We build welding equipment and hire it out to yards that make box girders for cranes and bridges.
We need a self-propelled submerged-arc tractor with two torches that runs inside a girder and welds both lower corners in one pass, as welding one side at a time pulls girders crooked.

1. Girders are 400 to 440 mm wide inside, with walls square to the floor. The width wanders by ±2 mm along the length. Free height is 500 mm. The tractor is at most 800 mm long.
2. The wires stay aimed at the roots. The operator can trim the torch angle, and set the wire stick-out from 15 to 40 mm.
3. Wire is 2.0 mm, fed at up to 350 m/h, with 350 A per torch from separate sources. No welding current may reach frame, drives or controls.
4. Travel is 20 to 110 m/h. The tractor pulls 120 N of trailing cables at any filling, stays put on a 5 degree slope with the power off, and can be pushed back by hand.
5. It carries two 15 kg spools S 300 (EN ISO 544) and at least 3 litres of flux a side. The flux can be shut off.
6. It stands on a 10 degree slope at any filling.
7. It weighs at most 65 kg empty, and a crane lifts it full.
8. Our control box gives 3 x 36 V at variable frequency, two reversing 42 V outputs and a steady 42 V for small loads, 340 W in all.
9. It works in flux dust and hot slag.
10. We need thirty a year, at a build cost of EUR 9,000 without sources and control box.
11. Our shop machines, cuts gears, welds, bends sheet and paints. Foundries, forges, moulders, extruders, printers, heat treaters and board makers are close by.

The designer's answer:

**What the girder and the load ask**

1. *Load cases.* I budget 53 kg empty and allow 58 kg in the load cases. With 30 kg of wire and 10 kg of flux that makes 98 kg. Cable drag of 120 N, rolling drag of about 30 N and a 5 degree slope (98 x 9.81 x sin 5° = 84 N) ask for 234 N, or 19 N m on wheels of 160 mm.

**Staying in two corners at once**

2. *Guidance.* A rail would have to be laid and aligned in every girder. Instead each torch has its own head with two 80 mm discs, one on the wall and one on the floor. Discs and torch share one cross-plane, so a slight yaw of the tractor doesn't move the arc off the root.

3. *Width.* Each head slides square to its torch, which leans 38 degrees from vertical. From 400 to 440 mm each wall moves 20 mm, so the slide needs 20 / cos 38° = 25 mm. It has 32. The last 4 mm of the screw's hold is a spring float, used at its middle: ±2 mm there is ±1.6 mm at each wall. A level slide would keep the nose at one height, but on the slanted one the nose's weight also presses the discs to the walls: 8.7 kg a side gives 85 N x tan 38° = 67 N. The price is a nose that sinks 16 mm from the narrowest girder to the widest.

4. *Slide bearing.* The wall pushes about 89 mm off the guide. A plain guide 60 mm long, at a friction of 0.2, would lose 2 x 0.2 x 89 / 60 = 0.6 of that push. I buy wiped ball guides of size 15.

5. *Feeders follow.* The wire guide ends only 54 mm above the torch, too little for the liner to take a sideways step as well as the torch's lean. So each feeder moves out by up to 25 mm in slots, and its roll hub slides along a keyed 12 mm shaft. The gearmotors stay fixed.

**Live wire on a dead tractor**

6. *Insulation.* Everything that touches wire is isolated at its mount: phenolic laminate under the feeders, a glass-filled nylon hub in the feed roll, acetal spool hubs, and a mica sleeve round each torch, where plastic would soften.

7. *Wire drive.* The 40 mm roll has a V-groove. At an estimated pull of 250 N it needs 250 x 0.020 = 5 N m; the 42 V, 80 W worm gearmotor gives 8, or 6.7 at the box's current limit. At 53 rpm it feeds 400 m/h.

**Where 30 kg of wire goes**

8. *Spools behind the axle.* Over the axle, the spools would balance better, but their rims would run about 45 mm into the hoppers. I put them 159 mm behind it, with hoppers and torches in front.

9. *Weight in the nose.* Ballast eats into the mass limit, so the nose's own pieces are most of the counterweight. The cross plate is 12 mm steel, 5.8 kg before its openings are cut. Aluminium would save mass in the wrong place. With full spools and empty hoppers these pieces alone would hold the tractor only to about 8.7 degrees, so a flat steel bar of 170 x 90 x 25 mm, 3.0 kg, is welded to the front cover.

**Slow travel that doesn't roll back**

10. *Reducer.* Spur stages of 23:69 and 22:64 and a worm of 1:38 give 332:1, so 1400 rpm becomes 127 m/h. An all-spur train would need a brake. The worm's lead angle is 4.3 degrees, which holds at rest. The second spur pair sits under a rear cover, where it can be changed.

11. *Torque.* I rate the axle at 30 N m, about what full tyres can grip: 81 kg x 9.81 x 0.5 x 0.08 m = 32 N m. The worm wheel then sees 30 / 0.0286 = 1050 N at its teeth. The 180 W motor could give far more, so the inverter's current limit is set on each full tractor against a spring balance: the drive must stall at 30 / 0.08 = 375 N at the tyres. About 30 N of that is rolling drag, so the balance must read 345 N.

12. *Pushing by hand.* Each wheel runs free until a handwheel presses it onto a keyed cone of 30 degrees half angle. I estimate 25 N m per cone.

**Flux, lifting, cables**

13. *Flux.* Each hopper is four bent 2 mm sheets round a sieve, and holds 3.2 litres below it. The tube under it ends in a silicone nozzle. As the nose sinks, the operator swings the tube out and raises it by up to 20 mm.

14. *Lifting and parking.* One eye, a 10 mm plate, stands on the central beam. Two eyes sized for twice their share, 960 N each, would have nothing left once a sling leg hung slack. The full tractor hangs tail down, so I size the eye for 3,000 N at 23 degrees: twice the full 98 kg is 1,920 N, and 1,080 N are left for the weight and floor pull of the magnet that goes under the axle. The welds on the beam's 2 mm walls then bear about 70 MPa. A folding leg carries the nose outside the girder.

15. *Cables.* Each torch has its own 50 mm² cable with a slack loop. At 350 / 50 = 7 A/mm² it needs insulation for 200 °C. Feed-motor and signal leads meet on a fused board in a closed, foam-sealed box behind the front cover.

**Making thirty a year**

The cost aim rules out dies for the housings.
- Worm case and gear case: sand-cast A356, with 1.5 degrees of draft, then bored.
- Frame plates, cheeks, cover and hoppers: laser-cut steel, bent or welded as needed. The fan housing is milled from aluminium.
- Drive shafts and spur gears: C45. Worm, feed rolls, pressure rolls and guide discs: hardened 42CrMo4.
- Gear cover, board box and cable guard: printed PA12, without tools.
- Tyres: pressed in a simple mould of two halves.
- Bought: motors, bronze worm wheel, ball guides, bearings, sockets, mica sleeves.

**Assembly and service**

1. Build worm case, axle tube, axle and axle bracket, then screw the worm in through its wheel.
2. Add gear case, bulkhead, pinion and motor, then layshaft, lid, change gears and cover.
3. Draw the fan housing on with two tie rods; add front plate, stand and posts.
4. Build the cross plate with drives, feeders and slides, and screw it to the posts.
5. Add the welded beam, then the front cover with its wiring.
6. Mount heads, hoppers, flux tubes, wheels and spool hubs.

The front cover draws off with its leads still connected, as they lie in loops.

**Check against the brief**

- Width 400 to 440 mm: met, 398 to 442 with the float at its middle. Wander of ±2 mm: to be tested. If both heads share it, each takes 1 mm of its 1.6; a single head couldn't take it all. Should one have to, its float must grow from 4 to 2 x 2 / cos 38° = 5.1 mm.
- Height and length: met. The tractor is 449 mm high when level, about 457 in the widest girder, where the nose sinks and the tail rises, and 724 mm long. Open spool latches and shut flux levers stand outside the girder's width, so latches are closed and gates opened before entry.
- Aim: met. The clamp shifts 5 mm at 73 mm from the arc, so beyond about 4 degrees of tilt the arc would leave the root. The stops sit at ±3.4 degrees, or 4.0 with the bolt's play.
- Stick-out: met, 12 to 44 mm. Feeding through the tightly bent liner at the long end is to be tested.
- Wire feed 350 m/h: met on speed, 400. Pull is to be tested.
- 350 A: cable heating on a long run is to be tested.
- Insulation: missed where the bare wire arches over the steel hoppers. A plastic conduit must cover it; how it is held between inlet tube and spool, where the wire leaves at a changing height and side, is to be worked out. Missed at the controls too: each arc-voltage lead brings them up to 10 mA through 10 kOhm. An isolating amplifier must break that path. Insulation is provided at the mounts of the live pieces; to be tested on each tractor. Steel discs straight on their bearings would tie the frame to the girder, and with the bonding lead at the earth block they would close a loop that draws return current through it. A phenolic bush in each disc opens that loop, so that the lead carries current only in a fault.
- Travel speed: top met, 127 m/h. Steadiness at 20 is to be tested.
- Cable pull of 120 N: the drive gives 375 N. Empty, only about 32 of 58 kg rest on the wheels, so grip is 32 x 9.81 x 0.5 = 157 N, where the level asks for 120 + 30 x 58 / 98 = 138 N, as rolling drag falls with the weight. At the budgeted 53 kg it is about 157 x 53 / 58 = 143 N against 136 N: barely enough on the level, to be tested on flux dust, and too little up 5 degrees: missed there. A magnet under the axle must add the missing load; its size and effect on the arc are to be worked out.
- Holding on 5 degrees: met at rest by the worm, whose 4.3 degrees need a friction of 0.07, and greased bronze on steel has about 0.1; to be tested under vibration.
- Pushing by hand: met once both handwheels are released, against about 30 N of rolling drag. Reaching them in the narrowest girder, where they stand 20 mm from the wall, is to be tested.
- Spools and flux volume: met, with 50 mm hubs for the S 300's bore of 51, and 3.2 litres a side for the 3 asked.
- Flux shut-off: missed inside the girder; the levers turn only outside it. They must be reshaped to clear its walls through their whole turn.
- 10 degree slope: met, at about 8.7 + 1.3 x 370 / 200 = 11 degrees. Without the nose bar, full spools and empty hoppers would leave about 8.7 degrees, the price of spools behind the axle. 2 x 1.5 = 3 kg of flux, about 200 mm ahead of the axle, would restore 10; the bar's 3 kg lie 370 mm ahead of it, at about the same height.
- Mass: 53 to 58 kg expected, and the magnet comes on top, for which the limit of 65 leaves 7; to be weighed. Lifting full: met by the eye's 3,000 N, with its welds at 70 MPa where S235 yields at 235; to be proof-loaded.
- Supply: voltages met. The motors are rated at 180 + 2 x 80 = 340 W at their shafts; the real draw with losses is to be tested. Losses lift full rating over 340 W, so the box is set to 2.5 A for each feed motor, 2 x 105 W, and to 125 W for travel; with 4 W for the small loads that makes 339 W. At 2.5 of its 3 A a feed motor still gives 8 x 2.5 / 3 = 6.7 N m, above the 5 it needs, and at 30 N m and full speed the wheels take only 13 W.
- Dust and slag: seals, wipers, sieve and board box serve this; to be tested.
- Cost: not costed; quotes for thirty a year must be summed against the EUR 9,000 before release. Sand castings, laser-cut steel, printed covers and bought units serve it.

**Next**

1. Work out the wire's conduit, the reshaped flux levers, the magnet and the isolating amplifiers, which the model below doesn't have.
2. Hold its release until these four are in and checked.

design.py (build123d, millimetres) builds the pieces and their assembly, and ends with product, the parts list, where each made piece names the folder of its shop programs. Its other words: bodies: what moves as one, the first standing still; joins: how the copies of a body hold; joints: a tree, each at 0 in the pose drawn; stops: copies that meet at the end of a range; loops: pins that close a linkage; couples: gears, screws, belts and cables; followers: pushed along until they touch; rolls: how it runs on the floor; springs: their two ends; cables: drawn only; order: each copy with the way it comes from, and how far; show: about six seconds of the product at work; along: threaded on before the wire is fixed; carries: the load of its use; yearly: how many are made in a year; spec: the ratings, loads, sizes and flows of such a product; drives: what moves each axis; tools: tool points with their payload. Part 1 of 4:

FILE: design.py
"""Twin-torch submerged-arc tractor for the two lower fillet welds inside a box girder.

X runs rearward from the nose, Y across (left is -Y), Z up from the plate.
"""

import math
from functools import cache

from build123d import *


# ---------------------------------------------------------------- main sizes
length, width, height = 724, 395, 449
torch_x = 91
axle_x = torch_x + 324
wire_y = 239 / 2
wire_d = 2
spool_d, spool_w, spool_bore, spool_y = 300, 104, 51, 115
spool_x, spool_z = length - spool_d / 2, height - spool_d / 2
wheel_d = 160
axle_z = wheel_d / 2
motor_z = 170
feed_x, feed_z = 111, 206

# ---------------------------------------------------------------- fits and standard parts
edge = 0.5  # lead-in on turned corners
slip, run = 0.03, 0.06  # play of a sliding seat and of a running one, taken off the shaft
tight = 0.02  # a bore for a bearing or a pin is that much under size
floating = 0.01  # and that much over, H7, where an outer ring slides in
end_float = 0.2  # keeps a stack between two bearings from jamming
wave_gap = 0.7  # a wave washer presses from 0.5 to 0.9
clinch_hole, clinch_h = 6.4, 2  # self-clinching nut M5
pitch = {3: 0.5, 4: 0.7, 5: 0.8, 6: 1, 8: 1.25, 10: 1.5, 12: 1.75, 16: 2}
fine = 1.5  # pitch of the fine threads
clearance = {3: 3.4, 4: 4.5, 5: 5.5, 6: 6.6, 8: 9}
across_flats = {5: 8, 6: 10, 8: 13, 10: 16, 12: 18}
washer_t = {6: 1.6, 8: 1.6}
bearings = {608: (8, 22, 7), 6001: (12, 28, 8), 6005: (25, 47, 12), 6201: (12, 32, 10), 6805: (25, 37, 7), 6903: (17, 30, 7)}
keys = {3: (3, 1.8, 1.4), 4: (4, 2.5, 1.8), 6: (6, 3.5, 2.8), 8: (7, 4, 3.3)}  # DIN 6885 by width: height, depth in shaft, depth in hub
clip_groove, clip_t = 6, 0.7  # DIN 6799 for a shaft of 8

# ---------------------------------------------------------------- travel drive
bulkhead_x, bulkhead_t, bulkhead_y, bulkhead_bottom, bulkhead_top = 412, 10, 88, 124, 218
motor_l, motor_d, motor_core_d = 124, 128, 108
motor_spigot, motor_pcd, motor_shaft, motor_key, motor_key_l = 60, 75, 11, 14, 14  # IEC 63 B14
lead_z = 100  # the motor lead and its gland
spur_module, spur_w, change_w, backlash = 1, 10, 12, 0.08
input_teeth, lay_teeth, change_pinion_teeth, change_gear_teeth = 23, 69, 22, 64
change_bore, change_key = 10, 3
worm_module, wheel_teeth, worm_d, worm_l, worm_wheel_w, worm_backlash = 1.5, 38, 20, 30, 16, 0.4
lead_angle = math.degrees(math.asin(worm_module / worm_d))
worm_lead = round(math.pi * worm_module / math.cos(math.radians(lead_angle)), 3)
worm_wheel_d = worm_lead * wheel_teeth / math.pi
worm_y, worm_rise = -70, (worm_d + worm_wheel_d) / 2
worm_z = axle_z + worm_rise
worm_front, worm_rear = -25, 31  # its shoulders, from the axle
worm_nose, bore_cap_d, bore_cap_t = worm_front - 16, 22, 4  # the case's front end, and the cap in its bore
drum_d, drum_w, drum_bore, drum_pcd = 84, 60, 62, 72
pad_x, pad_d, pad_pcd = 458, 56, 44  # where worm case and gear case meet
case_x = bulkhead_x + bulkhead_t
parting_x, floor_x, lid_x, lid_t = 459, 470, 485, 12
lid_relief = 9  # clears the left spool
case_rib_r, case_rib_at = 4.5, 0.75
case_radii, case_wall, nose_r = (25, 46, 37), 8, 8  # about the motor, the layshaft and the worm
gear_x, change_x, cover_x = floor_x + 2, 502, 536
motor_screw_x, pad_screw_x = 455, 465  # where their heads bear
pinion_x, pinion_screw_x, pinion_screw_angle = 417, 429, 135
small_dowel = 4  # in the case lid and the head blocks
dowel_slot_l, dowel_depth = 6, 7.5  # in the case lid
filler_x, filler_depth = 470, 11
spot_face_d, spot_face_depth = 18, washer_t[8]  # takes the filler's washer flush
draft, cast_r = 1.5, 2
tube_d, flange_d, flange_t, tube_boss_l = 56, 82, 8, 16
bracket_t, bracket_neck, bracket_bolt_zs = 16, 20, (136, 172)  # carries the axle's right end
cap_y, cap_pilot, cap_l = 100, 5, 16
axle_d, axle_middle, axle_end, axle_key = 25, 30, 20, 8
worm_hub_w, worm_key_l = 24, 22
worm_wheel_top = 61  # its outside passes the bore of the drum
tube_bolts, tube_bolt_angle = (29, 53, 77), 18
earth_y, earth_w, earth_z, earth_l = -35, 20, (54, 84), 41
earth_bolt, clip_bolt_x, screen_bolt_z = (522, 64), 508, 78
earth_screws = [(earth_y + k * 5, 78) for k in (-1, 1)]
cover_screws, cover_boss = [(-10, 144), (-35, 99)], 12
cover_gear_room, cover_step = 19, 6  # above the gears its hollow narrows, for a full wall under the spool's relief
spool_gap = 5  # what the left spool's rim keeps from the reducer; EN ISO 544 lets it be 2.5 larger

# ---------------------------------------------------------------- wheels and their clutches
wheel_y, tyre_w, tyre_bore = wire_y, 16, 130
disc_d, disc_t, disc_bore, wheel_pcd = 152, 4, 84, 116
cone_y, cone_l, cone_d, cone_angle, cone_key, cone_key_l = 118, 18, 76, 30, 6, 14  # so steep that it lets go when dry
boss_end_d, clutch_washer_t, axle_flat = 48, 5, 8.5
handwheel_y, handwheel_t, handwheel_d, lobes, axle_thread = 158, 22, 74, 6, 16

# ---------------------------------------------------------------- frame
fan_x, fan_w, fan_bore, fan_bottom = 254, 34, 120, 82
tie_y, tie_z, tie_d, tie_x, tie_seat_x = 76, 158, 8, 265, 277
front_t, front_d = 20, 176
front_x = fan_x - front_t
front_screws = [(k * y, z) for y, z in ((18, 99), (48, 222)) for k in (-1, 1)]
post_y, post_z, post_d, post_pad_t = 45, 116, 30, 10
post_pilot, post_pilot_l = 14, 4
beam_w, beam_h, beam_wall, beam_top, beam_x = 20, 40, 2, 300, 160
beam_z, beam_l = beam_top - beam_h, spool_x - beam_x
foot_t, foot_w = 8, 54
deck_z = beam_z - foot_t
foot_screws = [(x, k * 19) for x in (162, 271) for k in (-1, 1)]
saddle_t, saddle_w, saddle_top, saddle_knee, saddle_crown = 5, 27, 310, 57, 20
web_x, web_bottom = 431, 250
block_y, block_w, block_l, block_h, block_screw_z = 77, 22, 20, 35, 194
saddle_screw_x = 431
eye_x, eye_z, eye_d, eye_hole, eye_t = 301, 399, 44, 26, 10
eye_plate_t, eye_plate_w, eye_reach = 8, 40, (-20, 40)  # its foot reaches further to the rear, where the tilted pull lifts it
hanger_x, hanger_l, hanger_w, hanger_t = 230, 70, 64, 8
hopper_lug_t, hopper_lug_w, hopper_lug_h = 3, 24, 32
hanger_screws = [(hanger_x + k * 22, 22) for k in (-1, 1)]
boss_d, boss_w = 60, 50
boss_wall, boss_web = 3, 20  # hollow at both ends, as it hangs behind the axle

# ---------------------------------------------------------------- stand
stand_x, stand_z, stand_lean, stand_fold = 241, 55, 4, 50
leg_w, leg_t, sole_r, stand_t, stand_play = 20, 15, 40, 5, 0.3
stand_screws = [(x, k * 30) for x in (246, 273) for k in (-1, 1)]
stand_pin, spring_pin, spring_pin_l, spring_y = 8, 6, 50, 20
stand_anchor, foot_pin = (264, 65), 48
tail_r, plunger_gap, plunger_d, plunger_l, ball_d, ball_stroke = 20, 0.5, 8, 16, 4.5, 1.5  # the detent

# ---------------------------------------------------------------- cross plate, cover and feed drives
cross_x, cross_t, cross_w, cross_bottom = 157, 12, 380, 94.5
slot_rise, slot_from, slot_to, slot_w = 26, 121, 162, 8
slot_neck = clearance[6]  # behind their chamfered mouths the slots are narrower, and carry the bolts' heads
slot_recess, feeder_travel = 6.5, 25  # as far as a head moves out; that keeps the live feeder off the wall disc
tongue_w, tongue_y = 16, 116
gland_z = 144
tie_hole = (148, 158)
nose_x, nose_w, nose_t, nose_bottom, nose_top = 57, 180, 3, 103, 257
nose_bar_t, nose_bar_w, nose_bar_h, nose_bar_z = 25, 170, 90, 160  # above the plugs
socket_y, socket_z, socket_neck, plug_neck = 60, 134, 30, 20
socket_key_w, socket_key_h, plug_flats, panel_play = 5, 3, 18.5, 0.4  # they keep the sockets from turning
weld_cable_d, cable_clip, clip_band, clip_reach = 12, (14, 200), 2, 15
guard_t, guard_slot, guard_ys, guard_zs = 1.5, 13.5, (74, 81, 93), (125, 157, 195, 250)
cheek_y, cheek_t, cheek_front, cheek_window = 84, 5, 77, 157
cheek_screws = [(68, 230), (68, 128)]
tab_stock = 1  # milled off the cheek's rear tabs, which sets the gearmotor in line with the feeder's bearing
top_screws, bottom_screw, tab_y = (108, 140), 138, 72
gearmotor_y, gearmotor_drop, gearmotor_d, gearmotor_pcd = 48, 28, 70, 54
feed_flange_d, feed_flange_t, feed_pilot, gearmotor_recess = 68, 5.5, 34, 30  # the flange keeps 2.5 from the live feeder
feed_shaft_d, feed_collar, feed_collar_l, feed_shaft_end, feed_key = 12, 16, 3, 180, 4
feed_keys = {"motor": (48, 32), "roll": (139, 78)}  # middle and length
board_x, board_l, board_w, board_t, board_r, standoff_h = 119, 54, 112, 1.6, 2, 8
board_holes = [(i * 23, k * 51) for i in (-1, 1) for k in (-1, 1)]
power_plug, signal_plug, small_plug_h = (3, -22), (3, 20), 7
mouth_reach, mouth_h = 5, 6  # where the stripped cores of a lead reach their screw terminal, from its pins
motor_plug, sense_plug = (9, 42), (-20, 24)  # the right ones; the left ones lie opposite
gearmotor_plug = -10  # from the feed shaft
tray_wall, tray_play, tray_h, tray_lid_t, tray_post_d = 1.5, 0.5, 29, 2, 6  # the board's box
gasket_t, gasket_squeeze = 3, 1
power_lead_d, signal_lead_d, feed_lead_d, sense_lead_d = 6, 5, 5, 2.5
harness_y, sense_lead_y, feed_lead_x = 6, 19, 14  # where they enter the box

# ---------------------------------------------------------------- feeders
feeder_y, feeder_t, feeder_h, feeder_out = 97, 10, 90, 129
feeder_front, feeder_rear, feeder_foot = 68, 144, 10
jaw_gap, jaw_rear = 27, 99
feeder_boss, feeder_boss_d, feeder_boss_h = (5.5, 37), 10, 3
pivot_x, pivot_rise, pivot_d, fork_w = 75, 34, 6, 8
roll_d, roll_w, roll_bore = 40, 10, 22
vee_angle, vee_floor, vee_depth = 40, 1.2, 1.25  # for 2.0 wire
press_d, press_w, press_groove = 30, 9, 0.7
press_window, press_pin = press_w + 1.5, 6
press_x = feed_x - (roll_d + press_d) / 2
retainer_t, retainer_rise = 2, 26
arm_w, arm_face = 18, 60
knob_d, knob_l, knob_flute_l, cup_d, cup_l, cup_travel = 26, 42, 30, 21, 21, 2
cup_floor, tension_floor = 7, 26  # where the spring sits in the cup and in the knob
cup_drop, cup_nut_t = 0.8, 3  # off the arm, the cup drops that far onto a nut
guide_d, guide_head_d, guide_head_l = 10, 19, 20
guide_bore, guide_mouth, guide_tip_d = 2.5, 5.5, 7
liner_d, liner_socket_d, liner_socket, liner_nipple_l = 6, 8, 16, 10
liner_way_d, liner_free_u, liner_end_u = 7.5, 101, 80  # the liner has room to go on bending inside the torch
guide_screw, liner_screw = 10, 12  # from the guide's shoulder
inlet_d, inlet_top = 18, 378
nipple_collar, nipple_thread, nipple_stud = 2, 10, 23
eyelet_d, eyelet_l, eyelet_rim = 7, 6, 2
eyelet_seat = eyelet_d - 0.1

# ---------------------------------------------------------------- heads: u runs up the torch from the corner, v across it, outward
torch_angle, tilt_range, head_travel = 38, 3.4, 32
head_x, head_t, head_half = 136, 5, 33
guide_disc_d, guide_disc_t, guide_disc_v, guide_land = 80, 15, 36, 3
upper_u = guide_disc_d / 2 + (guide_disc_v + guide_land) / math.tan(math.radians(torch_angle))  # this disc touches the wall
lower_u = guide_disc_d / 2 + (guide_disc_v + guide_land) * math.tan(math.radians(torch_angle))  # and this one the plate
guide_bush = 6
disc_bush_d, disc_bush_floor = 32, 1.5  # insulates a disc from its bearing
clamp_u, clamp_l, clamp_w, clamp_gap, clamp_cap, clamp_screw_v = 73, 20, 42, 1, 18, 15.5
clamp_tail_w, tilt_pin_v, tilt_pin, tilt_slot, torch_trim = 30, -10, 5, 6.2, 5
sleeve_d, sleeve_collar = 20, 2
torch_d, torch_flats = 16, 14
tip_u, tip_l, collar_u, collar_t, torch_top, torch_thread, lug_t, liner_nut_l = 20, 22, 93, 3, 110, 12, 3, 12
torch_travel = 32
slide_u, slide_front, slide_foot, slide_screw = 127, 106, 108, (99, 15)
head_block_v, head_block_u, slide_v = (-20, 4), (109, 146), (4, 26)
screw_x, screw_d, screw_wall = 117, 14, 4.5
head_screw_v = 8
# Miniature ball guide, size 15, with a long carriage
rail_w, rail_h, rail_l, rail_pitch, rail_end = 15, 9.5, 110, 40, 6
carriage_w, carriage_h, carriage_l, carriage_holes, carriage_top = 32, 12, 60, 25, 16
rail_u, rail_screw_v, carriage_v, wing_t, ledge_h = 120, 35, -3, 7, 3
head_float, float_spring_l = 4, 16  # a wall can press the head in by that much
head_knob_d, head_knob_t, flutes = 40, 18, 12

# ---------------------------------------------------------------- hoppers and flux tubes; walls from the outlet's middle
outlet_x, outlet_y, outlet_z = 196, 157, 130
hopper_t, hopper_h, hopper_lip = 2, 234, 22
hopper_front = [(-20, 0), (-24, 16), (-24, 125), (-77, 169), (-77, hopper_h)]
hopper_rear = [(20, 0), (114, 117), (114, hopper_h)]
hopper_inner = [(-20, 0), (-118, 169), (-118, hopper_h)]
hopper_outer = [(20, 0), (28, 117), (28, hopper_h)]
sieve_t, sieve_depth, sieve_flange = 1.5, 22, 5.5
outlet_t, outlet_block_t, outlet_w, outlet_screw = 4, 16, 60, 22
flux_d, flux_wall, knee_z, knee_angle, knee_turn = 38, 3, 76, 40, 22
spout_l, nozzle_from, nozzle_to, nozzle_wall = 55, 35, 80, 2.5
down_tube_l, nozzle_bore = outlet_z - 0.5 - knee_z, flux_d - 0.1
gate_at, gate_roll, gate_d, gate_t, gate_screw = 18, 37, 8, 1.5, 8
lever_w, lever_d, lever_tail, lever_crank, lever_l, lever_angle = 27, 8, 12, 22, 103, 81
stop_down, stop_t, stop_out = 6.2, 8, 12.5  # the lug that stops the lever, from the gate's axis
gate_range = 90 + math.degrees(math.atan(stop_down / stop_out) - math.asin(lever_d / 2 / math.hypot(stop_down, stop_out)))
gate_drawn = {-1: 0, 1: 90}

# ---------------------------------------------------------------- spool hubs
spindle_d, spindle_y, spindle_end, spindle_thread = 20, 108, 147, 10
brake_t, brake_floor, brake_spring_l, big_washer_t = 3, 110, 18, 2.5
hub_d, hub_flange_t, hub_end, hub_thread = 50, 12, 163, 36
spool_face = spool_y - spool_w / 2
drive_pin_r, drive_hole, drive_pin = 44.5, 10.5, 8  # EN ISO 544 spool S 300: a hole of 10 to 11 at 44 to 45
latch_y, latch_w, latch_t, latch_end, latch_pin, latch_drop = 178, 18, 5, 248, 6, 30
latch_gap = latch_t + wave_gap

LEFT, RIGHT = -1, 1
SIDES = (LEFT, RIGHT)
X, Y, Z = Vector(1, 0, 0), Vector(0, 1, 0), Vector(0, 0, 1)
BASE = (Align.CENTER, Align.CENTER, Align.MIN)


# ================================================================ drawing aids
def sin(angle):
    return math.sin(math.radians(angle))


def cos(angle):
    return math.cos(math.radians(angle))


def polar(radius, angle, centre=(0, 0)):
    return (centre[0] + radius * cos(angle), centre[1] + radius * sin(angle))


def bolt_circle(pcd, count=4, start=0, centre=(0, 0)):
    return [polar(pcd / 2, start + k * 360 / count, centre) for k in range(count)]


def at(point, axis=Z, x_dir=None):
    return (Plane(point, x_dir, axis) if x_dir else Plane(point, z_dir=axis)).location


def on(points, z=0, axis=Z):
    """Places at these (x, y) on the level z."""
    return [at((x, y, z), axis, X) for x, y in points]


def mirrored(points):
    """The whole outline from its +x half."""
    return [*points, *[(-x, y) for x, y in reversed(points)]]


def turned(start, outside, inside=(), broken=edge):
    """Half section of a round piece. Outside and inside are steps (d, up to z) or tapers (d, to d, up to z) from start on."""

    def corners(steps):
        z, found = start, []
        for *d, to in steps:
            found += [Vector(d[0] / 2, 0, z), Vector(d[-1] / 2, 0, z := to)]
        return found

    ring = corners(outside) + corners(inside or [(0, outside[-1][-1])])[::-1]
    ring = [p for p, q in zip(ring, ring[1:] + ring[:1]) if (p - q).length > 1e-6]
    points = []
    for a, b, c in zip(ring[-1:] + ring[:-1], ring, ring[1:] + ring[:1]):
        back, ahead = a - b, c - b
        size = min(broken, round(0.3 * min(back.length, ahead.length), 1))
        square = abs(back.normalized().dot(ahead.normalized())) < 1e-6
        if square and b.X > 0 and size > 0.15 and back.cross(ahead).Y > 0:
            points += [b + back.normalized() * size, b + ahead.normalized() * size]
        else:
            points.append(b)
    return Face(Wire.make_polygon(points))


def groove(root_d, outer_d, start, end):
    revolve(turned(start, [(outer_d + 1, end)], [(root_d, end)], 0), Axis.Z, mode=Mode.SUBTRACT)


def sink(steps):
    """Cuts a hole down from each current place; steps as for turned, by depth."""
    add(Solid.revolve(turned(0, steps, broken=0), 360, Axis.Z).rotate(Axis.X, 180), mode=Mode.SUBTRACT)


def bored(d, depth):
    sink([(d, depth)])


def drilled(d, depth):
    sink([(d, depth), (d, 0, depth + 0.3 * d)])


def tapped(d, depth):
    core, bottom = round(d - pitch[d] + 0.001, 1), depth + 2 * pitch[d]
    sink([(d, depth), (core, bottom), (core, 0, bottom + 0.3 * core)])


def counterbored(d, head_d, head_depth, depth):
    sink([(head_d, head_depth), (clearance[d], depth)])


def countersunk(d, depth):
    sink([(2.24 * d, clearance[d], 1.12 * d - clearance[d] / 2), (clearance[d], depth)])


def seat(*steps):
    """A bore with a lead-in."""
    sink([(steps[0][0] + 2 * edge, steps[0][0], edge), *steps])


def centre_hole(d, z, way=1):
    with Locations(at((0, 0, z), Z * way)):
        sink([(d, 0, d / 2)])


def key_seat(shaft_d, key_w, middle, key_l, angle=0, grip=0):
    way = Vector(cos(angle), sin(angle), 0)
    with BuildSketch(Plane(way * (shaft_d / 2 - keys[key_w][1]) + Z * middle, Z, way)) as slot:
        SlotOverall(key_l, key_w - grip)
    extrude(slot.sketch, 2 * key_w, mode=Mode.SUBTRACT)


def keyway(bore, key_w, start, end, angle=0):
    with Locations(Location((0, 0, start), angle)):
        Box(bore / 2 + keys[key_w][2], key_w, end - start, align=(Align.MIN, Align.CENTER, Align.MIN), mode=Mode.SUBTRACT)


def block(xs, ys, zs, radius=0, mode=Mode.ADD):
    """A block between these limits, its upright corners rounded."""
    solid = Solid.make_box(xs[1] - xs[0], ys[1] - ys[0], zs[1] - zs[0], Plane((xs[0], ys[0], zs[0])))
    add(solid.fillet(radius, solid.edges().filter_by(Axis.Z)) if radius else solid, mode=mode)


def both(half):
    return (-half, half)


def outline(points, radius):
    """A polygon with round corners."""
    face = Face(Wire.make_polygon(points))
    face = face if face.normal_at().Z > 0 else -face
    return face.fillet_2d(radius, face.vertices()) if radius else face


def belt(circles, grow=0):
    """The outline that a belt takes round circles (x, y, radius), given counter-clockwise; a negative radius lies outside it."""
    circles, spans = [(Vector(x, y), r + grow) for x, y, r in circles], []
    for (a, r), (b, s) in zip(circles, circles[1:] + circles[:1]):
        out = (b - a).normalized().rotate(Axis.Z, -math.degrees(math.acos((r - s) / (b - a).length)))
        spans.append((a + out * r, b + out * s))
    edges = []
    for (a, b), (c, _) in zip(spans, spans[1:] + spans[:1]):
        edges += [Edge.make_line(a, b), Edge.make_tangent_arc(b, b - a, c)]
    return Face(Wire(edges))


def flats(points, t, r):
    """The straight runs (from, to, toward the metal) of a bent sheet: one face follows points, the metal lies to its left."""
    points = [Vector(p) for p in points]
    ways = [(b - a).normalized() for a, b in zip(points, points[1:])]
    turns = [math.atan2(u.cross(v).Z, u.dot(v)) for u, v in zip(ways, ways[1:])]
    back = [0, *[(r + t * (k > 0)) * math.tan(abs(k) / 2) for k in turns], 0]
    return [(a + w * i, b - w * j, Vector(-w.Y, w.X)) for a, b, w, i, j in zip(points, points[1:], ways, back, back[1:])]


def bend_arcs(before, after, t):
    (a, b, n), (c, _, m) = before, after
    return [Edge.make_tangent_arc(b + n * k, b - a, c + m * k) for k in (0, t)]


def bent(points, t, r=None):
    """Section of a bent sheet, as for flats."""
    runs = flats(points, t, r or t)
    edges = [Edge.make_line(a + n * k, b + n * k) for a, b, n in runs for k in (0, t)]
    edges += [arc for pair in zip(runs, runs[1:]) for arc in bend_arcs(*pair, t)]
    edges += [Edge.make_line(p, p + n * t) for p, n in ((runs[0][0], runs[0][2]), runs[-1][1:])]
    return Face(Wire(edges))


def involute(module, teeth, play, helix=0):
    """Outline of a 20 degree involute gear, one tooth on +X."""
    r = module * teeth / 2 / cos(helix)
    pressure = math.atan(math.tan(math.radians(20)) / cos(helix))
    base, tip, root = r * math.cos(pressure), r + module, r - 1.25 * module
    unroll = lambda a: math.tan(a) - a
    half = lambda at_r: math.degrees(math.pi / 2 / teeth - play / 2 / r + unroll(pressure) - unroll(math.acos(min(base / at_r, 1))))
    low, edges = max(root, base), []
    for k in range(teeth):
        turn = 360 * k / teeth
        point = lambda at_r, side, more=0: polar(at_r, turn + more + side * half(at_r))
        for side in SIDES:
            edges.append(Edge.make_three_point_arc(*[point(q, side) for q in (low, (low + tip) / 2, tip)]))
            if low > root:
                edges.append(Edge.make_line(point(root, side), point(low, side)))
        edges.append(Edge.make_three_point_arc(point(tip, -1), polar(tip, turn), point(tip, 1)))
        edges.append(Edge.make_line(point(root, 1), point(root, -1, 360 / teeth)))
    face = Face(Wire(edges))
    return face if face.normal_at().Z > 0 else -face


# ================================================================ places that follow from the sizes
# The shafts of the reducer, seen along X from the motor's axis
worm_axis = (worm_y, worm_z - motor_z)
first_span, second_span = spur_module * (input_teeth + lay_teeth) / 2, spur_module * (change_pinion_teeth + change_gear_teeth) / 2
worm_span = math.hypot(*worm_axis)
first_angle = math.degrees(math.atan2(*worm_axis[::-1]) + math.acos((first_span**2 + worm_span**2 - second_span**2) / (2 * first_span * worm_span)))
lay_axis = polar(first_span, first_angle)
second_angle = math.degrees(math.atan2(worm_axis[1] - lay_axis[1], worm_axis[0] - lay_axis[0]))
lay_turn = first_angle + 180 + 180 / lay_teeth + first_angle * input_teeth / lay_teeth
worm_turn = second_angle + 180 + 180 / change_gear_teeth - (lay_turn - second_angle) * change_pinion_teeth / change_gear_teeth
axle_turn = math.degrees(worm_lead * ((90 - worm_turn) % 360 - 180) / 360 / (worm_wheel_d / 2))
travel_ratio = lay_teeth / input_teeth * change_gear_teeth / change_pinion_teeth * wheel_teeth
lid_screws = [polar(case_radii[0] - case_wall / 2, 45), *[polar(case_radii[1] - case_wall / 2, a, lay_axis) for a in (125, 285, 345)]]
pad_screws = bolt_circle(pad_pcd, start=45, centre=worm_axis)
pad_dowel = polar(pad_pcd / 2, 180, worm_axis)
lid_dowels = [polar(case_radii[1] - case_wall / 2, 315, lay_axis), polar(case_radii[2] - case_wall / 2, 180, worm_axis)]
dowel_slot = Pos(lid_dowels[1]) * Rot(Z=math.degrees(math.atan2(lid_dowels[0][1] - lid_dowels[1][1], lid_dowels[0][0] - lid_dowels[1][0])))
filler_side = second_angle - math.degrees(math.acos((case_radii[1] - case_radii[2]) / second_span))
on_wall = lambda share: Vector(polar(case_radii[1], filler_side, lay_axis)) * (1 - share) + Vector(polar(case_radii[2], filler_side, worm_axis)) * share
filler = at(on_wall(0.3) + Z * (parting_x - case_x), Vector(*polar(cos(draft), filler_side), sin(draft)), Vector(*polar(-sin(draft), filler_side), cos(draft))) * Pos(filler_x - parting_x, 0, -spot_face_depth)

# The right head
up_torch, across_torch = Vector(0, -sin(torch_angle), cos(torch_angle)), Vector(0, cos(torch_angle), sin(torch_angle))


def head(x, u, v):
    return Vector(x, width / 2, 0) + up_torch * u + across_torch * v


head_block_middle = sum(head_block_v) / 2
rail_x, carriage_edge = cross_x - carriage_top, rail_u + carriage_w / 2
head_screw_u = (carriage_edge + head_block_u[1]) / 2
head_screws = [head(cross_x, head_screw_u, head_block_middle + v) for v in both(head_screw_v)]
head_dowel = head(cross_x, head_screw_u, head_block_middle)
carriage_taps = [(u, v) for u in both(carriage_holes / 2) for v in both(carriage_holes / 2)]
carriage_screws = [head(cross_x, rail_u + u, carriage_v + v) for u, v in carriage_taps]
rail_vs = [rail_screw_v - k * rail_pitch for k in range(3)]

# The right flux tube
knee = Vector(outlet_x, outlet_y, knee_z)
forward = Vector(-cos(knee_turn), sin(knee_turn), 0)
down_spout = forward * sin(knee_angle) - Z * cos(knee_angle)
over_spout = forward * cos(knee_angle) + Z * sin(knee_angle)
beside_spout = Vector(sin(knee_turn), cos(knee_turn), 0)
gate_axis = beside_spout * cos(gate_roll) - over_spout * sin(gate_roll)
gate_across = beside_spout * sin(gate_roll) + over_spout * cos(gate_roll)
gate_middle = knee + down_spout * gate_at

# The stand
leg_down = Vector(-sin(stand_lean), 0, -cos(stand_lean))
stand_pivot = Vector(stand_x, 0, stand_z)
stand_stop = polar((leg_w + spring_pin) / 2 / cos(stand_fold / 2), stand_fold / 2 - stand_lean, (stand_x, stand_z))
stand_hooks = (Vector(stand_anchor[0], 0, stand_anchor[1]), stand_pivot + leg_down * foot_pin)
stand_spring_l = (stand_hooks[0] - stand_hooks[1]).length - spring_pin
plunger_nose, ball_rise = stand_pivot + Z * (tail_r + plunger_gap), ball_d / 2 - ball_stroke


# ================================================================ standard parts
def shank(d, screw_l):
    lead = min(0.12 * d, 0.6)
    return [(d - 2 * lead, d, lead - screw_l), (d, 0)]


def hex_socket(size, top, depth):
    with BuildSketch(Plane.XY.offset(top)) as hexagon:
        RegularPolygon(size / 2, 6, major_radius=False)
    extrude(hexagon.sketch, -depth, mode=Mode.SUBTRACT)


def hexagon(d, thickness):
    flat = across_flats[d]
    with BuildSketch() as face:
        RegularPolygon(flat / 2, 6, major_radius=False)
    extrude(face.sketch, thickness)
    bevel = 0.07 * flat
    revolve(turned(0, [(flat - 0.1, 1.17 * flat, bevel), (1.17 * flat, thickness - bevel), (1.17 * flat, flat - 0.1, thickness)]), Axis.Z, mode=Mode.INTERSECT)


@cache
def cap_screw(d, screw_l):
    head_d, key = {3: (5.5, 2.5), 4: (7, 3), 5: (8.5, 4), 6: (10, 5), 8: (13, 6)}[d]
    with BuildPart() as screw:
        revolve(turned(-screw_l, [*shank(d, screw_l), (head_d, 0.9 * d), (head_d, 0.9 * head_d, d)], broken=0), Axis.Z)
        hex_socket(key, d, 0.55 * d)
    return screw.part


@cache
def button_screw(d, screw_l):
    head_d, key = {4: (7.6, 2.5)}[d]
    with BuildPart() as screw:
        revolve(turned(-screw_l, [*shank(d, screw_l), (head_d, 0.08 * d), (head_d, 0.9 * head_d, 0.22 * d), (0.9 * head_d, 0.45 * head_d, 0.55 * d)], broken=0), Axis.Z)
        hex_socket(key, 0.55 * d, 0.33 * d)
    return screw.part


@cache
def pan_screw(d, screw_l):
    head_d, head_h = {3: (5.6, 2.4), 5: (9.5, 3.7), 6: (12, 4.6)}[d]
    with BuildPart() as screw:
        revolve(turned(-screw_l, [*shank(d, screw_l), (head_d, 0.45 * head_h), (head_d, 0.6 * head_d, head_h)], broken=0), Axis.Z)
        with Locations([Location((0, 0, head_h), a) for a in both(45)]):
            Box(0.55 * head_d, 0.12 * head_d, head_h, mode=Mode.SUBTRACT)
    return screw.part


@cache
def flat_screw(d, screw_l):
    with BuildPart() as screw:
        revolve(turned(-screw_l, [shank(d, screw_l)[0], (d, -0.62 * d), (d, 2.24 * d, 0)], broken=0), Axis.Z)
        hex_socket(d - 2, 0, 0.44 * d)
    return screw.part


@cache
def hex_screw(d, screw_l):
    with BuildPart() as screw:
        hexagon(d, {6: 4, 8: 5.3}[d])
        revolve(turned(-screw_l, shank(d, screw_l), broken=0), Axis.Z)
    return screw.part


@cache
def set_screw(d, screw_l):
    with BuildPart() as screw:
        revolve(turned(-screw_l, shank(d, screw_l), broken=0), Axis.Z)
        hex_socket(d / 2, 0, min(0.39 * screw_l, d))
    return screw.part


@cache
def nut(d, thickness=None, locking=False):
    thickness = thickness or {5: 4.7, 6: 5.2, 8: 6.8, 10: 8.4}[d]
    with BuildPart() as part:
        hexagon(d, thickness)
        if locking:
            revolve(turned(thickness, [(0.94 * across_flats[d], 0.8 * across_flats[d], thickness + 0.3 * d)]), Axis.Z)
        Hole(d / 2)
    return part.part


@cache
def ring(bore, outside, thickness):
    with BuildPart() as part:
        revolve(turned(0, [(outside, thickness)], [(bore, thickness)], 0), Axis.Z)
    return part.part


def washer(d, thickness=None):
    return ring(d + 0.4, 2 * d, thickness or washer_t[d])


@cache
def dowel(d, pin_l):
    with BuildPart() as pin:
        revolve(turned(0, [(d, pin_l)], broken=0.1 * d), Axis.Z)
    return pin.part


@cache
def clinch_nut():
    with BuildPart() as part:
        revolve(turned(-0.9, [(clinch_hole, 0), (8.7, clinch_h)], [(5, clinch_h)], 0), Axis.Z)
    return part.part


@cache
def clinch_stud(stud_l):
    with BuildPart() as stud:
        revolve(turned(0, [(5, stud_l - 0.6), (5, 3.8, stud_l)], broken=0), Axis.Z)
    return stud.part


@cache
def e_clip():
    with BuildPart() as clip:
        revolve(turned(0, [(2 * clip_groove, clip_t)], [(clip_groove, clip_t)], 0), Axis.Z)
        block((0, 2 * clip_groove), both(0.4 * clip_groove), (0, clip_t), mode=Mode.SUBTRACT)
    return clip.part


@cache
def race(number, outer):
    bore, outside, thickness = bearings[number]
    split = bore + 0.32 * (outside - bore)
    with BuildPart() as part:
        revolve(turned(0, [(outside if outer else split, thickness)], [(split + 0.5 if outer else bore, thickness)], 0.3), Axis.Z)
    return part.part


@cache
def key(key_w, key_l):
    with BuildPart() as part:
        with BuildSketch():
            SlotOverall(key_l, key_w)
        extrude(amount=keys[key_w][0])
    return part.part


@cache
def make_cable_gland():
    with BuildPart() as gland:
        with BuildSketch():
            RegularPolygon(9.5, 6, major_radius=False)
        extrude(amount=3.5)
        revolve(turned(-8, [(16, 3.5), (15.2, 5.5), (21.2, 20), (21.2, 15.2, 25)], broken=0), Axis.Z)
        Hole(4.1)
    return gland.part


@cache
def make_grease_nipple():
    with BuildPart() as nipple:
        with BuildSketch():
            RegularPolygon(3.5, 6, major_radius=False)
        extrude(amount=3)
        revolve(turned(-6.5, [(6, 3), (6, 4.5, 5.5), (4.5, 6.5, 7.5), (6.5, 8.5), (6.5, 4, 10.5)], broken=0), Axis.Z)
    return nipple.part


@cache
def make_bore_cap():
    with BuildPart() as cap:
        revolve(turned(0, [(bore_cap_d, bore_cap_t)]), Axis.Z)
        with Locations((0, 0, bore_cap_t)):
            bored(bore_cap_d - 4, bore_cap_t - 1.5)
    return cap.part


@cache
def make_stand_plunger():
    """Its nose is at z = 0; the rolled rim keeps the ball in."""
    with BuildPart() as plunger:
        revolve(turned(0, [(plunger_d, plunger_l)], [(ball_d - 0.24, ball_d + 0.1, 0.6), (ball_d + 0.1, ball_d), (0, plunger_l)], 0.6), Axis.Z)
        hex_socket(4, plunger_l, 3)
    return plunger.part


@cache
def make_stand_ball():
    with BuildPart() as ball:
        Sphere(ball_d / 2)
    return ball.part


@cache
def make_latch_washer():
    """Bowed from strip; it stands 0.1 into each of the faces that it presses on."""
    strip_t, low, high = 0.3, -0.1, wave_gap + 0.1
    with BuildPart() as part:
        with BuildSketch(Plane.XZ):
            with BuildLine():
                under = ThreePointArc((-latch_pin - 0.1, low), (0, high - strip_t), (latch_pin + 0.1, low))
                over = ThreePointArc((-latch_pin - 0.1, low + strip_t), (0, high), (latch_pin + 0.1, low + strip_t))
                for end in (0, 1):
                    Line(under @ end, over @ end)
            make_face()
        extrude(amount=latch_pin + 1, both=True)
        add(washer(latch_pin, 3).moved(Pos(Z=-1)), mode=Mode.INTERSECT)
    return part.part


# ================================================================ bought units
@cache
def make_travel_motor():
    """Three-phase motor, frame 63, flange B14; the flange face is at z = 0."""
    shield_t, fin_t, box_w, seams = 8, 3, 80, (-108, -9)
    lugs = [(angle, -20, 0) for angle in (18, 66, 114, 162)]
    box_ys, box_zs = (65 - motor_z, -motor_core_d / 2 + 8), (305 - bulkhead_x, 371 - bulkhead_x)
    with BuildPart() as motor:
        revolve(turned(-motor_l - 3, [(fan_bore - 2 * run, -motor_l), (motor_d + 2, shield_t - motor_l), (motor_core_d, 0), (motor_spigot - slip, 2.5)]), Axis.Z)
        with BuildSketch(Plane.XY.offset(shield_t - motor_l)):
            with PolarLocations(motor_core_d / 2, 23, -42, 276):
                Rectangle(motor_d - motor_core_d, fin_t)
            with PolarLocations(motor_core_d / 2, 2, 42, 192):
                Rectangle(motor_d - motor_core_d, 22)  # pads for the feet
        extrude(amount=motor_l - shield_t)
        with BuildSketch(Plane.XY.offset(-motor_l - 3)):
            with PolarLocations(motor_core_d / 2 + 2, 14, -42, 286):
                Rectangle(4, 13)  # air slots
        extrude(amount=shield_t + 3, mode=Mode.SUBTRACT)
        for seam in seams:  # between the frame and its end shields
            groove(motor_core_d - 1, motor_d, seam - 0.8, seam)
        for angle, start, end in lugs:
            with Locations((*polar(motor_core_d / 2 + 4, angle), start)):
                Cylinder(5.5, end - start, align=BASE)
                Cylinder(3.5, 3, align=BASE, rotation=(180, 0, 0))  # the shield's screw
        block(both(box_w / 2), box_ys, box_zs, 2)
        with Locations((0, 82 - motor_z, sum(box_zs) / 2)):
            Box(box_w + 2, 2, box_zs[1] - box_zs[0] + 2)  # rim of the terminal box's lid
        with Locations([at((x, box_ys[0], z), -Y) for x in both(box_w / 2 - 7) for z in (box_zs[0] + 7, box_zs[1] - 7)]):
            Cylinder(3.5, 2, align=BASE)
        with Locations((0, lead_z - motor_z, box_zs[0] - 15)):
            Cylinder(8, 15, align=BASE)  # gland
            Cylinder(4.1, 15, align=BASE, mode=Mode.SUBTRACT)
        revolve(turned(-motor_l - 3, [(15.2, -102), (61, -22), (15.2, 2.5)], broken=0), Axis.Z, mode=Mode.SUBTRACT)
        with Locations(on(bolt_circle(motor_pcd))):
            tapped(5, 10)
    return motor.part


@cache
def make_travel_rotor():
    fan_z = -motor_l - 26
    with BuildPart() as rotor:
        revolve(turned(fan_z, [(104, fan_z + 2), (26, fan_z + 18), (15, -101.9), (60, -22.1), (15, 0), (motor_shaft - slip, 23)]), Axis.Z)
        with BuildSketch(Plane.XY.offset(fan_z + 2)):
            with PolarLocations(31, 8):
                Rectangle(40, 2)
        extrude(amount=16)
        key_seat(motor_shaft, 4, motor_key, motor_key_l, grip=tight)
    return rotor.part


gearmotor_half, gearmotor_end, output_half = cheek_y - gearmotor_y, 119, 28
worm_line = Plane((0, -gearmotor_drop, 0), Y, X)


@cache
def make_feed_gearmotor():
    """Worm gearmotor: the output's axis is z, the motor lies along +x"""
    with BuildPart() as case:
        revolve(turned(-gearmotor_half, [(64, -22), (68, 22), (64, gearmotor_half)], broken=1), Axis.Z)
        revolve(worm_line * turned(-30, [(28, 32), (gearmotor_d, 42), (gearmotor_d - 2, 104), (gearmotor_d, gearmotor_end)], broken=1.5), Axis(worm_line.origin, X))
        with Locations((gearmotor_plug, -gearmotor_drop - 14, 0)):
            Box(10, 10, 14)  # socket for motor and encoder
        revolve(turned(-gearmotor_half, [(gearmotor_recess, -output_half), (20.1, -7.1), (48, 7.1), (20.1, output_half), (gearmotor_recess, gearmotor_half)], broken=0), Axis.Z, mode=Mode.SUBTRACT)
        revolve(worm_line * turned(-24, [(10.2, 45.9), (47, 104.1), (10.2, 114)], broken=0), Axis(worm_line.origin, X), mode=Mode.SUBTRACT)
        for way in SIDES:
            with Locations(on(bolt_circle(gearmotor_pcd, start=45), way * gearmotor_half, Z * way)):
                tapped(5, 11)
    return case.part


@cache
def make_feed_armature():
    with BuildPart() as armature:
        revolve(turned(-23, [(10, 46), (46, 92), (24, 104), (10, 113)]), Axis.Z)
    return armature.part


@cache
def make_feed_output():
    with BuildPart() as output:
        revolve(turned(-output_half, [(20, -7), (45, 7), (20, output_half)], [(feed_shaft_d, output_half)]), Axis.Z)
        keyway(feed_shaft_d, feed_key, -output_half, output_half)
    return output.part


def rail_section(play=0):
    """x runs from the rail's foot to its top; the balls run in the grooves of its flanks."""
    with BuildSketch() as section:
        Rectangle(rail_h + play, rail_w + 2 * play, align=(Align.MIN, Align.CENTER))
        with Locations([(0.7 * rail_h, y) for y in both(rail_w / 2)]):
            Rectangle(2.4 - 2 * play, 2.4 - 2 * play, mode=Mode.SUBTRACT)
    return section.sketch


@cache
def make_head_rail():
    """Tapped from its foot; z is v."""
    with BuildPart() as rail:
        extrude(rail_section().moved(Pos(Z=rail_screw_v + rail_end)), -rail_l)
        with Locations([at((0, 0, v), -X) for v in rail_vs]):
            bored(4, rail_h)
    return rail.part


@cache
def make_head_carriage():
    """With wipers at its ends and along its underside; x as for the rail."""
    low, body = carriage_top - carriage_h, carriage_l / 2 - 8
    with BuildPart() as carriage:
        block((low, carriage_top), both(carriage_w / 2), both(body), 0.5)
        block((low, carriage_top - 0.5), both(carriage_w / 2 - 0.5), both(carriage_l / 2), 1)
        extrude(rail_section(slip), carriage_l, both=True, mode=Mode.SUBTRACT)
        with Locations([at((carriage_top, u, v), X) for u, v in carriage_taps]):
            tapped(3, 5.5)
    return carriage.part


@cache
def make_spool():
    """Plastic spool S 300 with eight spokes; the drive-pin hole is on +x."""
    half, flange_t, skin, barrel_d, spokes, ribs = spool_w / 2, 8, 3, 208, 8, 96
    with BuildPart() as side:
        revolve(turned(-2, [(barrel_d, half - flange_t), (spool_d, half)], [(barrel_d - 8, half)], 1.5), Axis.Z)
        with BuildSketch(Plane.XY.offset(half - flange_t)):
            Circle(barrel_d / 2 - 2)
            with PolarLocations(0, spokes, 180 / spokes):
                Polygon(*[(y, x) for x, y in mirrored([(6, 41), (23, 81), (19, 89), (0.1, 92)])], align=None, mode=Mode.SUBTRACT)
            add(belt([(0, 0, 38), (drive_pin_r, 0, 11)]))
        extrude(amount=skin)
        with BuildSketch():
            with PolarLocations(barrel_d / 4 - 1, spokes):
                Rectangle(barrel_d / 2 - 2, skin)
            Circle(spool_bore / 2 + 4)
            with Locations((drive_pin_r, 0)):
                Circle(drive_hole / 2 + 3)
            with Locations([Location((drive_pin_r + 3, 0), a) for a in both(112.5)]):  # braces to the next spokes
                Rectangle(36, skin, align=(Align.MIN, Align.CENTER))
        extrude(amount=half)
        with BuildSketch(Plane.XY.offset(half - flange_t)):
            with PolarLocations(barrel_d / 2 - 7, spokes, 180 / spokes):
                with GridLocations(1, 17, 1, 3):
                    Rectangle(9, 2)
        extrude(amount=flange_t - 1)
        Hole(spool_bore / 2)
        with Locations((drive_pin_r, 0)):
            Hole(drive_hole / 2)
        mirror(about=Plane.XY)
        pockets = [Solid.make_box(far - near, 0.04 * near, flange_t, Plane((near, -0.02 * near, z))) for near, far in ((106, 116), (118, 128), (133, 145)) for z in (half - flange_t + skin, -half - skin)]
        with PolarLocations(0, ribs):
            add(pockets, mode=Mode.SUBTRACT, clean=False)
    return side.part


@cache
def make_welding_socket():
    """Panel socket 50-70 for a 13 mm welding plug; the panel's face is at z = 0."""
    with BuildPart() as socket:
        revolve(turned(-30, [(10, -17), (20, -13), (socket_neck, 0), (40, 22)], [(0, -4), (13, 14), (24, 19), (32, 22)]), Axis.Z)
        for way in SIDES:  # keys for the panel's notches
            block(sorted((way * (socket_neck / 2 - 1), way * (socket_neck / 2 + socket_key_h))), both(socket_key_w / 2), (0.3 - nose_t, 0))
        keyway(13, 4, 2, 14, 90)  # for the plug's locking pin
    return socket.part


@cache
def make_control_socket():
    with BuildPart() as socket:
        with BuildSketch():
            RegularPolygon(13.5, 8, major_radius=False, rotation=22.5)
        extrude(amount=4)
        revolve(turned(-18, [(plug_neck, 0), (23, 12)], [(0, 4), (17, 12)]), Axis.Z)
        for way in SIDES:
            block(both(plug_neck), sorted((way * plug_flats / 2, way * plug_neck)), (-18, 0), mode=Mode.SUBTRACT)
        with Locations(on([(0, 0), *bolt_circle(6, 6), *bolt_circle(12, 12)], 4)):
            Cylinder(0.6, 6, align=BASE)
    return socket.part


@cache
def make_socket_lug():
    with BuildPart() as lug:
        extrude(belt([(0, 0, 10), (15, 0, 6.5)]), lug_t)
        revolve(Plane((0, 0, 6.5), Y, X) * turned(14, [(13, 30)]), Axis((0, 0, 6.5), X))
        Hole(5.25)
    return lug.part


sense_t, sense_angle, sense_reach, sense_d = 0.8, 60, 26, 5


@cache
def make_sense_terminal():
    """The resistor lies in its sleeve, so that the thin lead is guarded from the stud on."""
    with BuildPart() as terminal:
        extrude(belt([(0, 0, 9), (13, 0, 2)]), sense_t)
        with Locations(at((11.5, 0, sense_d / 2 + 0.2), X)):
            Cylinder(sense_d / 2, sense_reach - 11.5, align=BASE)
        Hole(5.25)
    return terminal.part


@cache
def make_terminal_boot():
    """Pushed onto the nut, it covers stud and lug; z as for the lug."""
    rim, roof, wall, circles = -3.5, 15.5, 1.5, [(0, 0, 14), (26, 0, 9.5)]
    with BuildPart() as boot:
        extrude(belt(circles).moved(Pos(Z=rim)), roof - rim)
        fillet(boot.faces().sort_by(Axis.Z)[-1].edges(), wall)
        extrude(belt(circles, -wall).moved(Pos(Z=rim)), roof - wall - rim, mode=Mode.SUBTRACT)
        with Locations((0, 0, 6)):
            Cylinder(11, roof - wall - 6, align=BASE)
        hex_socket(across_flats[10] - 0.2, roof - wall, roof - wall - 6)
        for angle, start, slot_w, top in ((0, 26, weld_cable_d + 0.4, 6.5), *[(a, 11.5, sense_d + 0.6, 6) for a in both(sense_angle)]):
            with BuildSketch(Plane((*polar(start, angle), top), Z, (*polar(1, angle), 0))) as notch:
                SlotCenterPoint((rim - top, 0), (0, 0), slot_w)
            extrude(notch.sketch, 12, mode=Mode.SUBTRACT)
    return boot.part


@cache
def make_cable_clip():
    """Rubber-lined; it lies on z = 0 with its hole at the origin, and the cable runs along y."""
    radius = weld_cable_d / 2 + clip_band
    with BuildPart() as clip:
        block((-6, clip_reach), both(6), (0, clip_band))
        with Locations(at((clip_reach, 0, radius), Y)):
            Cylinder(radius, 12)
            Cylinder(weld_cable_d / 2, 12, mode=Mode.SUBTRACT)
        Hole(5.3 / 2)
    return clip.part


lug_reach, lug_barrel = 20, 20


@cache
def make_torch_lug():
    with BuildPart() as lug:
        extrude(belt([(0, 0, 11), (lug_reach, 0, 7)]), lug_t)
        with Locations((lug_reach, 0)):
            Cylinder(6.5, lug_barrel, align=BASE)
        Hole(torch_thread / 2 + 0.25)
    return lug.part


@cache
def make_contact_tip():
    with BuildPart() as tip:
        revolve(turned(0, [(6, 11, 11), (11, tip_l), (8, tip_l + 9)], [(wire_d + 0.2, tip_l + 6), (wire_d + 0.2, 6, tip_l + 9)]), Axis.Z)
    return tip.part


@cache
def make_torch_sleeve():
    """Insulates the torch from its clamp, and is drawn as that squeezes it; the slit is on +x."""
    with BuildPart() as sleeve:
        revolve(turned(-clamp_l / 2, [(sleeve_d, clamp_l / 2), (sleeve_d + 4, clamp_l / 2 + sleeve_collar)], [(torch_d - slip - tight, clamp_l / 2 + sleeve_collar)], 0.3), Axis.Z)
        block((0, sleeve_d), both(clamp_gap / 2), both(clamp_l), mode=Mode.SUBTRACT)
    return sleeve.part


@cache
def make_liner_nipple():
    """Comes crimped on the liner; its funnel is at z = 0."""
    with BuildPart() as nipple:
        revolve(turned(0, [(liner_socket_d - 0.1, liner_nipple_l)], [(5, 3, 2), (3, 3), (liner_d, liner_nipple_l)], 0.3), Axis.Z)
    return nipple.part


@cache
def make_inlet_eyelet():
    with BuildPart() as eyelet:
        revolve(turned(-eyelet_l, [(eyelet_d, 0), (10, eyelet_rim)], [(4, -2), (4, 5, 0), (5, 8, eyelet_rim)]), Axis.Z)
    return eyelet.part


tension_l = 70


@cache
def make_tension_bolt():
    """Eye bolt DIN 444; the eye's axis is y."""
    with BuildPart() as bolt:
        revolve(turned(0, [(6, tension_l)]), Axis.Z)
        Cylinder(7, 7, rotation=(90, 0, 0))
        Cylinder(pivot_d / 2 + 0.05, fork_w, rotation=(90, 0, 0), mode=Mode.SUBTRACT)
    return bolt.part


@cache
def make_hose_clamp():
    bore, band = nozzle_bore + 2 * nozzle_wall, 9
    with BuildPart() as clamp:
        revolve(turned(0, [(bore + 1.6, band)], [(bore, band)], 0), Axis.Z)
        with Locations((bore / 2 + 5.5, 0, band / 2)):
            Cylinder(5, 18, rotation=(90, 0, 0))
            Cylinder(3.5, 28, rotation=(90, 0, 0))
        with PolarLocations(bore / 2, 23, 45, 270, endpoint=True):  # the slots that the worm runs in
            with Locations((0, 0, band / 2)):
                Box(4, 1.5, 5, rotation=(15, 0, 0), mode=Mode.SUBTRACT)
    return clamp.part

# ================================================================ travel reducer
def worm_case_casting(stock=0):
    """The worm case as cast: z along the axle, x along the worm."""
    half, rear, lean = drum_w / 2 + stock, pad_x - axle_x + stock, 2 * math.tan(math.radians(draft))
    tunnel = Plane((0, worm_rise, 0), Y, X)
    end_d, core_d = drum_d - lean * half, drum_bore - 7
    with BuildPart() as casting:
        revolve(turned(-half, [(end_d, drum_d, 0), (drum_d, end_d, half)], broken=0), Axis.Z)
        steps = [(0, 34, worm_nose), (34, 42, worm_nose + 4), (42, 20), (42, pad_d, 28), (pad_d, rear + 1)]
        revolve(tunnel * turned(worm_nose - 1, steps, broken=0), Axis(tunnel.origin, X))
        fillet(casting.edges().filter_by(GeomType.BSPLINE), cast_r)
        for way in SIDES:  # the stock on the pad has draft
            split(bisect_by=Plane((rear + 0.4 * stock, 0, 0), z_dir=(-1, 0, way * lean * bool(stock) / 2)))
        revolve(turned(-half, [(core_d + lean * half, core_d, 0), (core_d, core_d + lean * half, half)], broken=0), Axis.Z, mode=Mode.SUBTRACT)
    return casting.part


@cache
def make_worm_case():
    rear, (_, seat_d, seat_w) = pad_x - axle_x, bearings[6201]
    pad = Plane((rear, worm_rise, 0), -Z, X)
    with BuildPart() as case:
        add(worm_case_casting())
        with Locations(pad):
            seat((seat_d - tight, rear - worm_front + seat_w))
            with Locations(on(bolt_circle(pad_pcd, start=45))):
                tapped(5, 11)
            with Locations((-pad_pcd / 2, 0)):
                drilled(5 - tight, 8)
        with Locations(at((worm_nose - 1, worm_rise, 0), -X)):  # an anvil backs the inner ring through it as the worm is pressed in
            sink([(bore_cap_d + 3, bore_cap_d, 1.5), (bore_cap_d, seat_w)])
        for way in SIDES:
            with Locations(at((0, 0, way * drum_w / 2), Z * way)):
                seat((drum_bore, drum_w / 2))
            with Locations(on(bolt_circle(drum_pcd), way * drum_w / 2, Z * way)):
                tapped(5, 9.5)
        with Locations(at((-drum_d / 2, 0, 0), -X)):
            bored(6, drum_d / 2)  # for the grease nipple
    return case.part


case_circles = [(0, 0, case_radii[0]), (*lay_axis, case_radii[1]), (*worm_axis, case_radii[2]), (*lay_axis, case_radii[1])]


def drafted(circles, start, end, grow=0, mode=Mode.ADD):
    """A belt outline at the level start that narrows by the draft on its way to end."""
    less = abs(end - start) * math.tan(math.radians(draft))
    loft([belt(circles, grow).moved(Pos(Z=start)), belt(circles, grow - less).moved(Pos(Z=end))], ruled=True, mode=mode)


def roots(casting, z):
    """The inside corners on a level."""
    return [e for e in casting.edges().filter_by_position(Axis.Z, z - 0.01, z + 0.01) if e.is_interior]


def gear_case_casting(stock=0):
    """The gear case as cast: z along the motor's axis, from the bulkhead's rear face."""
    parting, floor, rim, pad = (x - case_x for x in (parting_x, floor_x, lid_x, pad_x))
    front, rib = -3 - stock, on_wall(case_rib_at)
    before, after = (polar(cast_r, filler_side, polar(case_rib_r + cast_r, filler_side + way * 90, (rib.X, rib.Y))) for way in SIDES)
    with BuildPart() as casting:
        drafted([*case_circles[:2], (*before, -cast_r), (rib.X, rib.Y, case_rib_r), (*after, -cast_r), *case_circles[2:]], parting, rim + stock)
        drafted([(x, y, nose_r) for x, y in bolt_circle(motor_pcd)], parting, front)
        with Locations(at((*worm_axis, parting), -Z)):
            Cone(pad_d / 2 + 1, pad_d / 2, parting - pad + 2 + stock, align=BASE)
        fillet(roots(casting, parting), cast_r)
        drafted(case_circles, rim + stock, floor, -case_wall + stock * math.tan(math.radians(draft)), Mode.SUBTRACT)
        fillet(casting.edges().filter_by_position(Axis.Z, floor, floor), cast_r)
        revolve(turned(front, [(48, 44, 24), (44, 36, 28)], broken=0), Axis.Z, mode=Mode.SUBTRACT)
    return casting.part


@cache
def make_gear_case():
    parting, floor, rim, pad = (x - case_x for x in (parting_x, floor_x, lid_x, pad_x))
    with BuildPart() as case:
        add(gear_case_casting())
        groove(motor_spigot - slip, 2 * motor_pcd, -3, 0)
        with Locations((*worm_axis, pad - 2)):
            add(ring(bearings[6201][1] - run, pad_d + 6, 2), mode=Mode.SUBTRACT)
            Cylinder(pad_d / 2, end_float, align=BASE, mode=Mode.SUBTRACT)
        with Locations((0, 0, floor + 1)):  # the lead-in starts in the round of the floor
            seat_d = bearings[6903][1] - tight
            sink([(seat_d + 3, seat_d, 1.5), (seat_d, bearings[6903][2] + 1), (26, floor)])
        with Locations((*lay_axis, floor)):
            seat((bearings[6001][1] - tight, bearings[6001][2]), (22, bearings[6001][2] + 0.5))
        with Locations((*worm_axis, floor)):
            bored(24, floor)
        with Locations(on(bolt_circle(motor_pcd), rim)):
            counterbored(5, 10, lid_x - motor_screw_x, rim + 1)
        with Locations(on(pad_screws, floor)):
            counterbored(5, 10, floor_x - pad_screw_x, floor)
        with Locations(on([pad_dowel], pad, -Z)):
            drilled(5, 8)
        with Locations(on(lid_screws, rim)):
            tapped(4, 10)
        with Locations(on(lid_dowels, rim)):
            drilled(small_dowel - tight, 9)
        with Locations(filler):
            Cylinder(spot_face_d / 2, 2 * spot_face_depth, align=BASE, mode=Mode.SUBTRACT)
            tapped(8, filler_depth)
        with Locations(at((*polar(motor_pcd / 2, pinion_screw_angle), pinion_screw_x - case_x), (*polar(1, pinion_screw_angle), 0))):
            bored(6, motor_pcd / 2)  # lets the key in to the pinion's screw
    return case.part


@cache
def make_case_lid():
    half, low = earth_w / 2, earth_z[0] - motor_z
    tail = [(earth_y - half - 7, low + 20, -7), (earth_y - half + 3, low + 3, 3), (earth_y + half - 3, low + 3, 3), (earth_y + half + 7, low + 26, -7)]
    circles = [(x, y, r + 1.1) for x, y, r in case_circles]
    with BuildPart() as lid:
        extrude(belt([*circles[:3], *tail, circles[3]]), lid_t)
        with Locations(on([lay_axis], 0, -Z)):
            seat((bearings[6001][1] + floating, bearings[6001][2] + end_float), (20, lid_t))
        with Locations(worm_axis):
            Hole(6.5)
        with Locations(lid_screws):
            Hole(clearance[4] / 2)
        with Locations(on(lid_dowels[:1], 0, -Z)):
            seat((small_dowel, dowel_depth), (small_dowel, 0, dowel_depth + 0.3 * small_dowel))
        with BuildSketch(Plane(dowel_slot)):  # points at the first dowel, so the second only clocks the lid
            SlotOverall(dowel_slot_l, small_dowel + slip)
        extrude(amount=dowel_depth, mode=Mode.SUBTRACT)
        chamfer(lid.edges(Select.LAST).group_by(Axis.Z)[0], edge)
        with Locations([(y, z - motor_z) for y, z in earth_screws]):
            Hole(clearance[5] / 2)
        with Locations(on([(y, z - motor_z) for y, z in cover_screws], lid_t)):
            tapped(5, 7)
        block((-120, spool_gap - spool_face), (-9, 30), (lid_t - lid_relief, lid_t), 7, Mode.SUBTRACT)
        with Locations(at((earth_y, low, lid_t / 2), -Y)):
            tapped(6, 12)
    return lid.part


@cache
def make_gear_cover():
    tall, wall = cover_x - lid_x - lid_t, 2
    gear_r, pinion_r = (spur_module * (teeth + 2) / 2 + 1.5 for teeth in (change_gear_teeth, change_pinion_teeth))
    bosses = [(y, z - motor_z) for y, z in cover_screws]
    with BuildPart() as cover:
        extrude(belt([(*worm_axis, gear_r + wall), (*bosses[1], cover_boss / 2), (*bosses[0], cover_boss / 2), (*lay_axis, pinion_r + wall + 3)]), tall)
        fillet(cover.faces().sort_by(Axis.Z)[-1].edges(), 2)
        for depth, less in ((cover_gear_room, 0), (tall - wall, cover_step)):
            extrude(belt([(*worm_axis, gear_r), (*lay_axis, pinion_r)], -less), depth, mode=Mode.SUBTRACT)
        with Locations(at((-spool_y, spool_z - motor_z, spool_x - lid_x - lid_t), X)):
            Cylinder(spool_d / 2 + spool_gap, 2 * spool_y, mode=Mode.SUBTRACT)
        with Locations(bosses):
            Hole(clearance[5] / 2)
    return cover.part


@cache
def make_earth_block():
    """Has bolts for the girder's bonding lead and for the clips and screens of the trailing cables; z runs rearward."""
    start, low, high = lid_x + lid_t, *(z - sum(earth_z) / 2 for z in earth_z)
    with BuildPart() as part:
        block(both(earth_w / 2), (low, high), (0, earth_l), 3)
        with Locations(on([(y - earth_y, z - earth_z[0] + low) for y, z in earth_screws], 0, -Z)):
            tapped(5, 10)
        with Locations(at((-earth_w / 2, earth_bolt[1] - earth_z[0] + low, earth_bolt[0] - start), -X)):
            bored(8, earth_w)
        with Locations(at((0, low, clip_bolt_x - start), -Y)):
            tapped(8, 13)
        with Locations((0, screen_bolt_z - earth_z[0] + low, earth_l)):
            tapped(6, 12)
    return part.part


pinion_teeth, pinion_slot = (gear_x - 1 - pinion_x, gear_x + spur_w + 1 - pinion_x), 3


@cache
def make_input_pinion():
    bore, teeth_z = bearings[6903][0], pinion_teeth[0]
    with BuildPart() as pinion:
        revolve(turned(0, [(bore - 0.2, floor_x - pinion_x - 8), (bore, teeth_z - 1), (20, teeth_z + 1)]), Axis.Z)
        extrude(involute(spur_module, input_teeth, backlash).moved(Pos(Z=teeth_z)), pinion_teeth[1] - teeth_z)
        with Locations(at((0, 0, 0), -Z)):
            seat((motor_shaft, 22), (motor_shaft, 0, 22 + 0.3 * motor_shaft))
        with BuildSketch(Plane((pinion_slot, 0, 6), Z, X)):
            SlotOverall(22, 4)  # takes the motor's key
        extrude(amount=bore, mode=Mode.SUBTRACT)
        with Locations(at((*polar(bore / 2, pinion_screw_angle), pinion_screw_x - pinion_x), (*polar(1, pinion_screw_angle), 0))):
            bored(4, bore / 2)
    return pinion.part


def spur_gear(teeth, face_w, bore, key_w):
    with BuildPart() as gear:
        extrude(involute(spur_module, teeth, backlash), face_w)
        for z, way in ((0, -Z), (face_w, Z)):
            with Locations(at((0, 0, z), way)):
                seat((bore, face_w / 2))
        keyway(bore, key_w, 0, face_w)
    return gear.part


@cache
def make_lay_gear():
    return spur_gear(lay_teeth, spur_w, bearings[6001][0], 4)


@cache
def make_change_pinion():
    return spur_gear(change_pinion_teeth, change_w, change_bore, change_key)


@cache
def make_change_gear():
    return spur_gear(change_gear_teeth, change_w, change_bore, change_key)


lay_x = floor_x - bearings[6001][2]
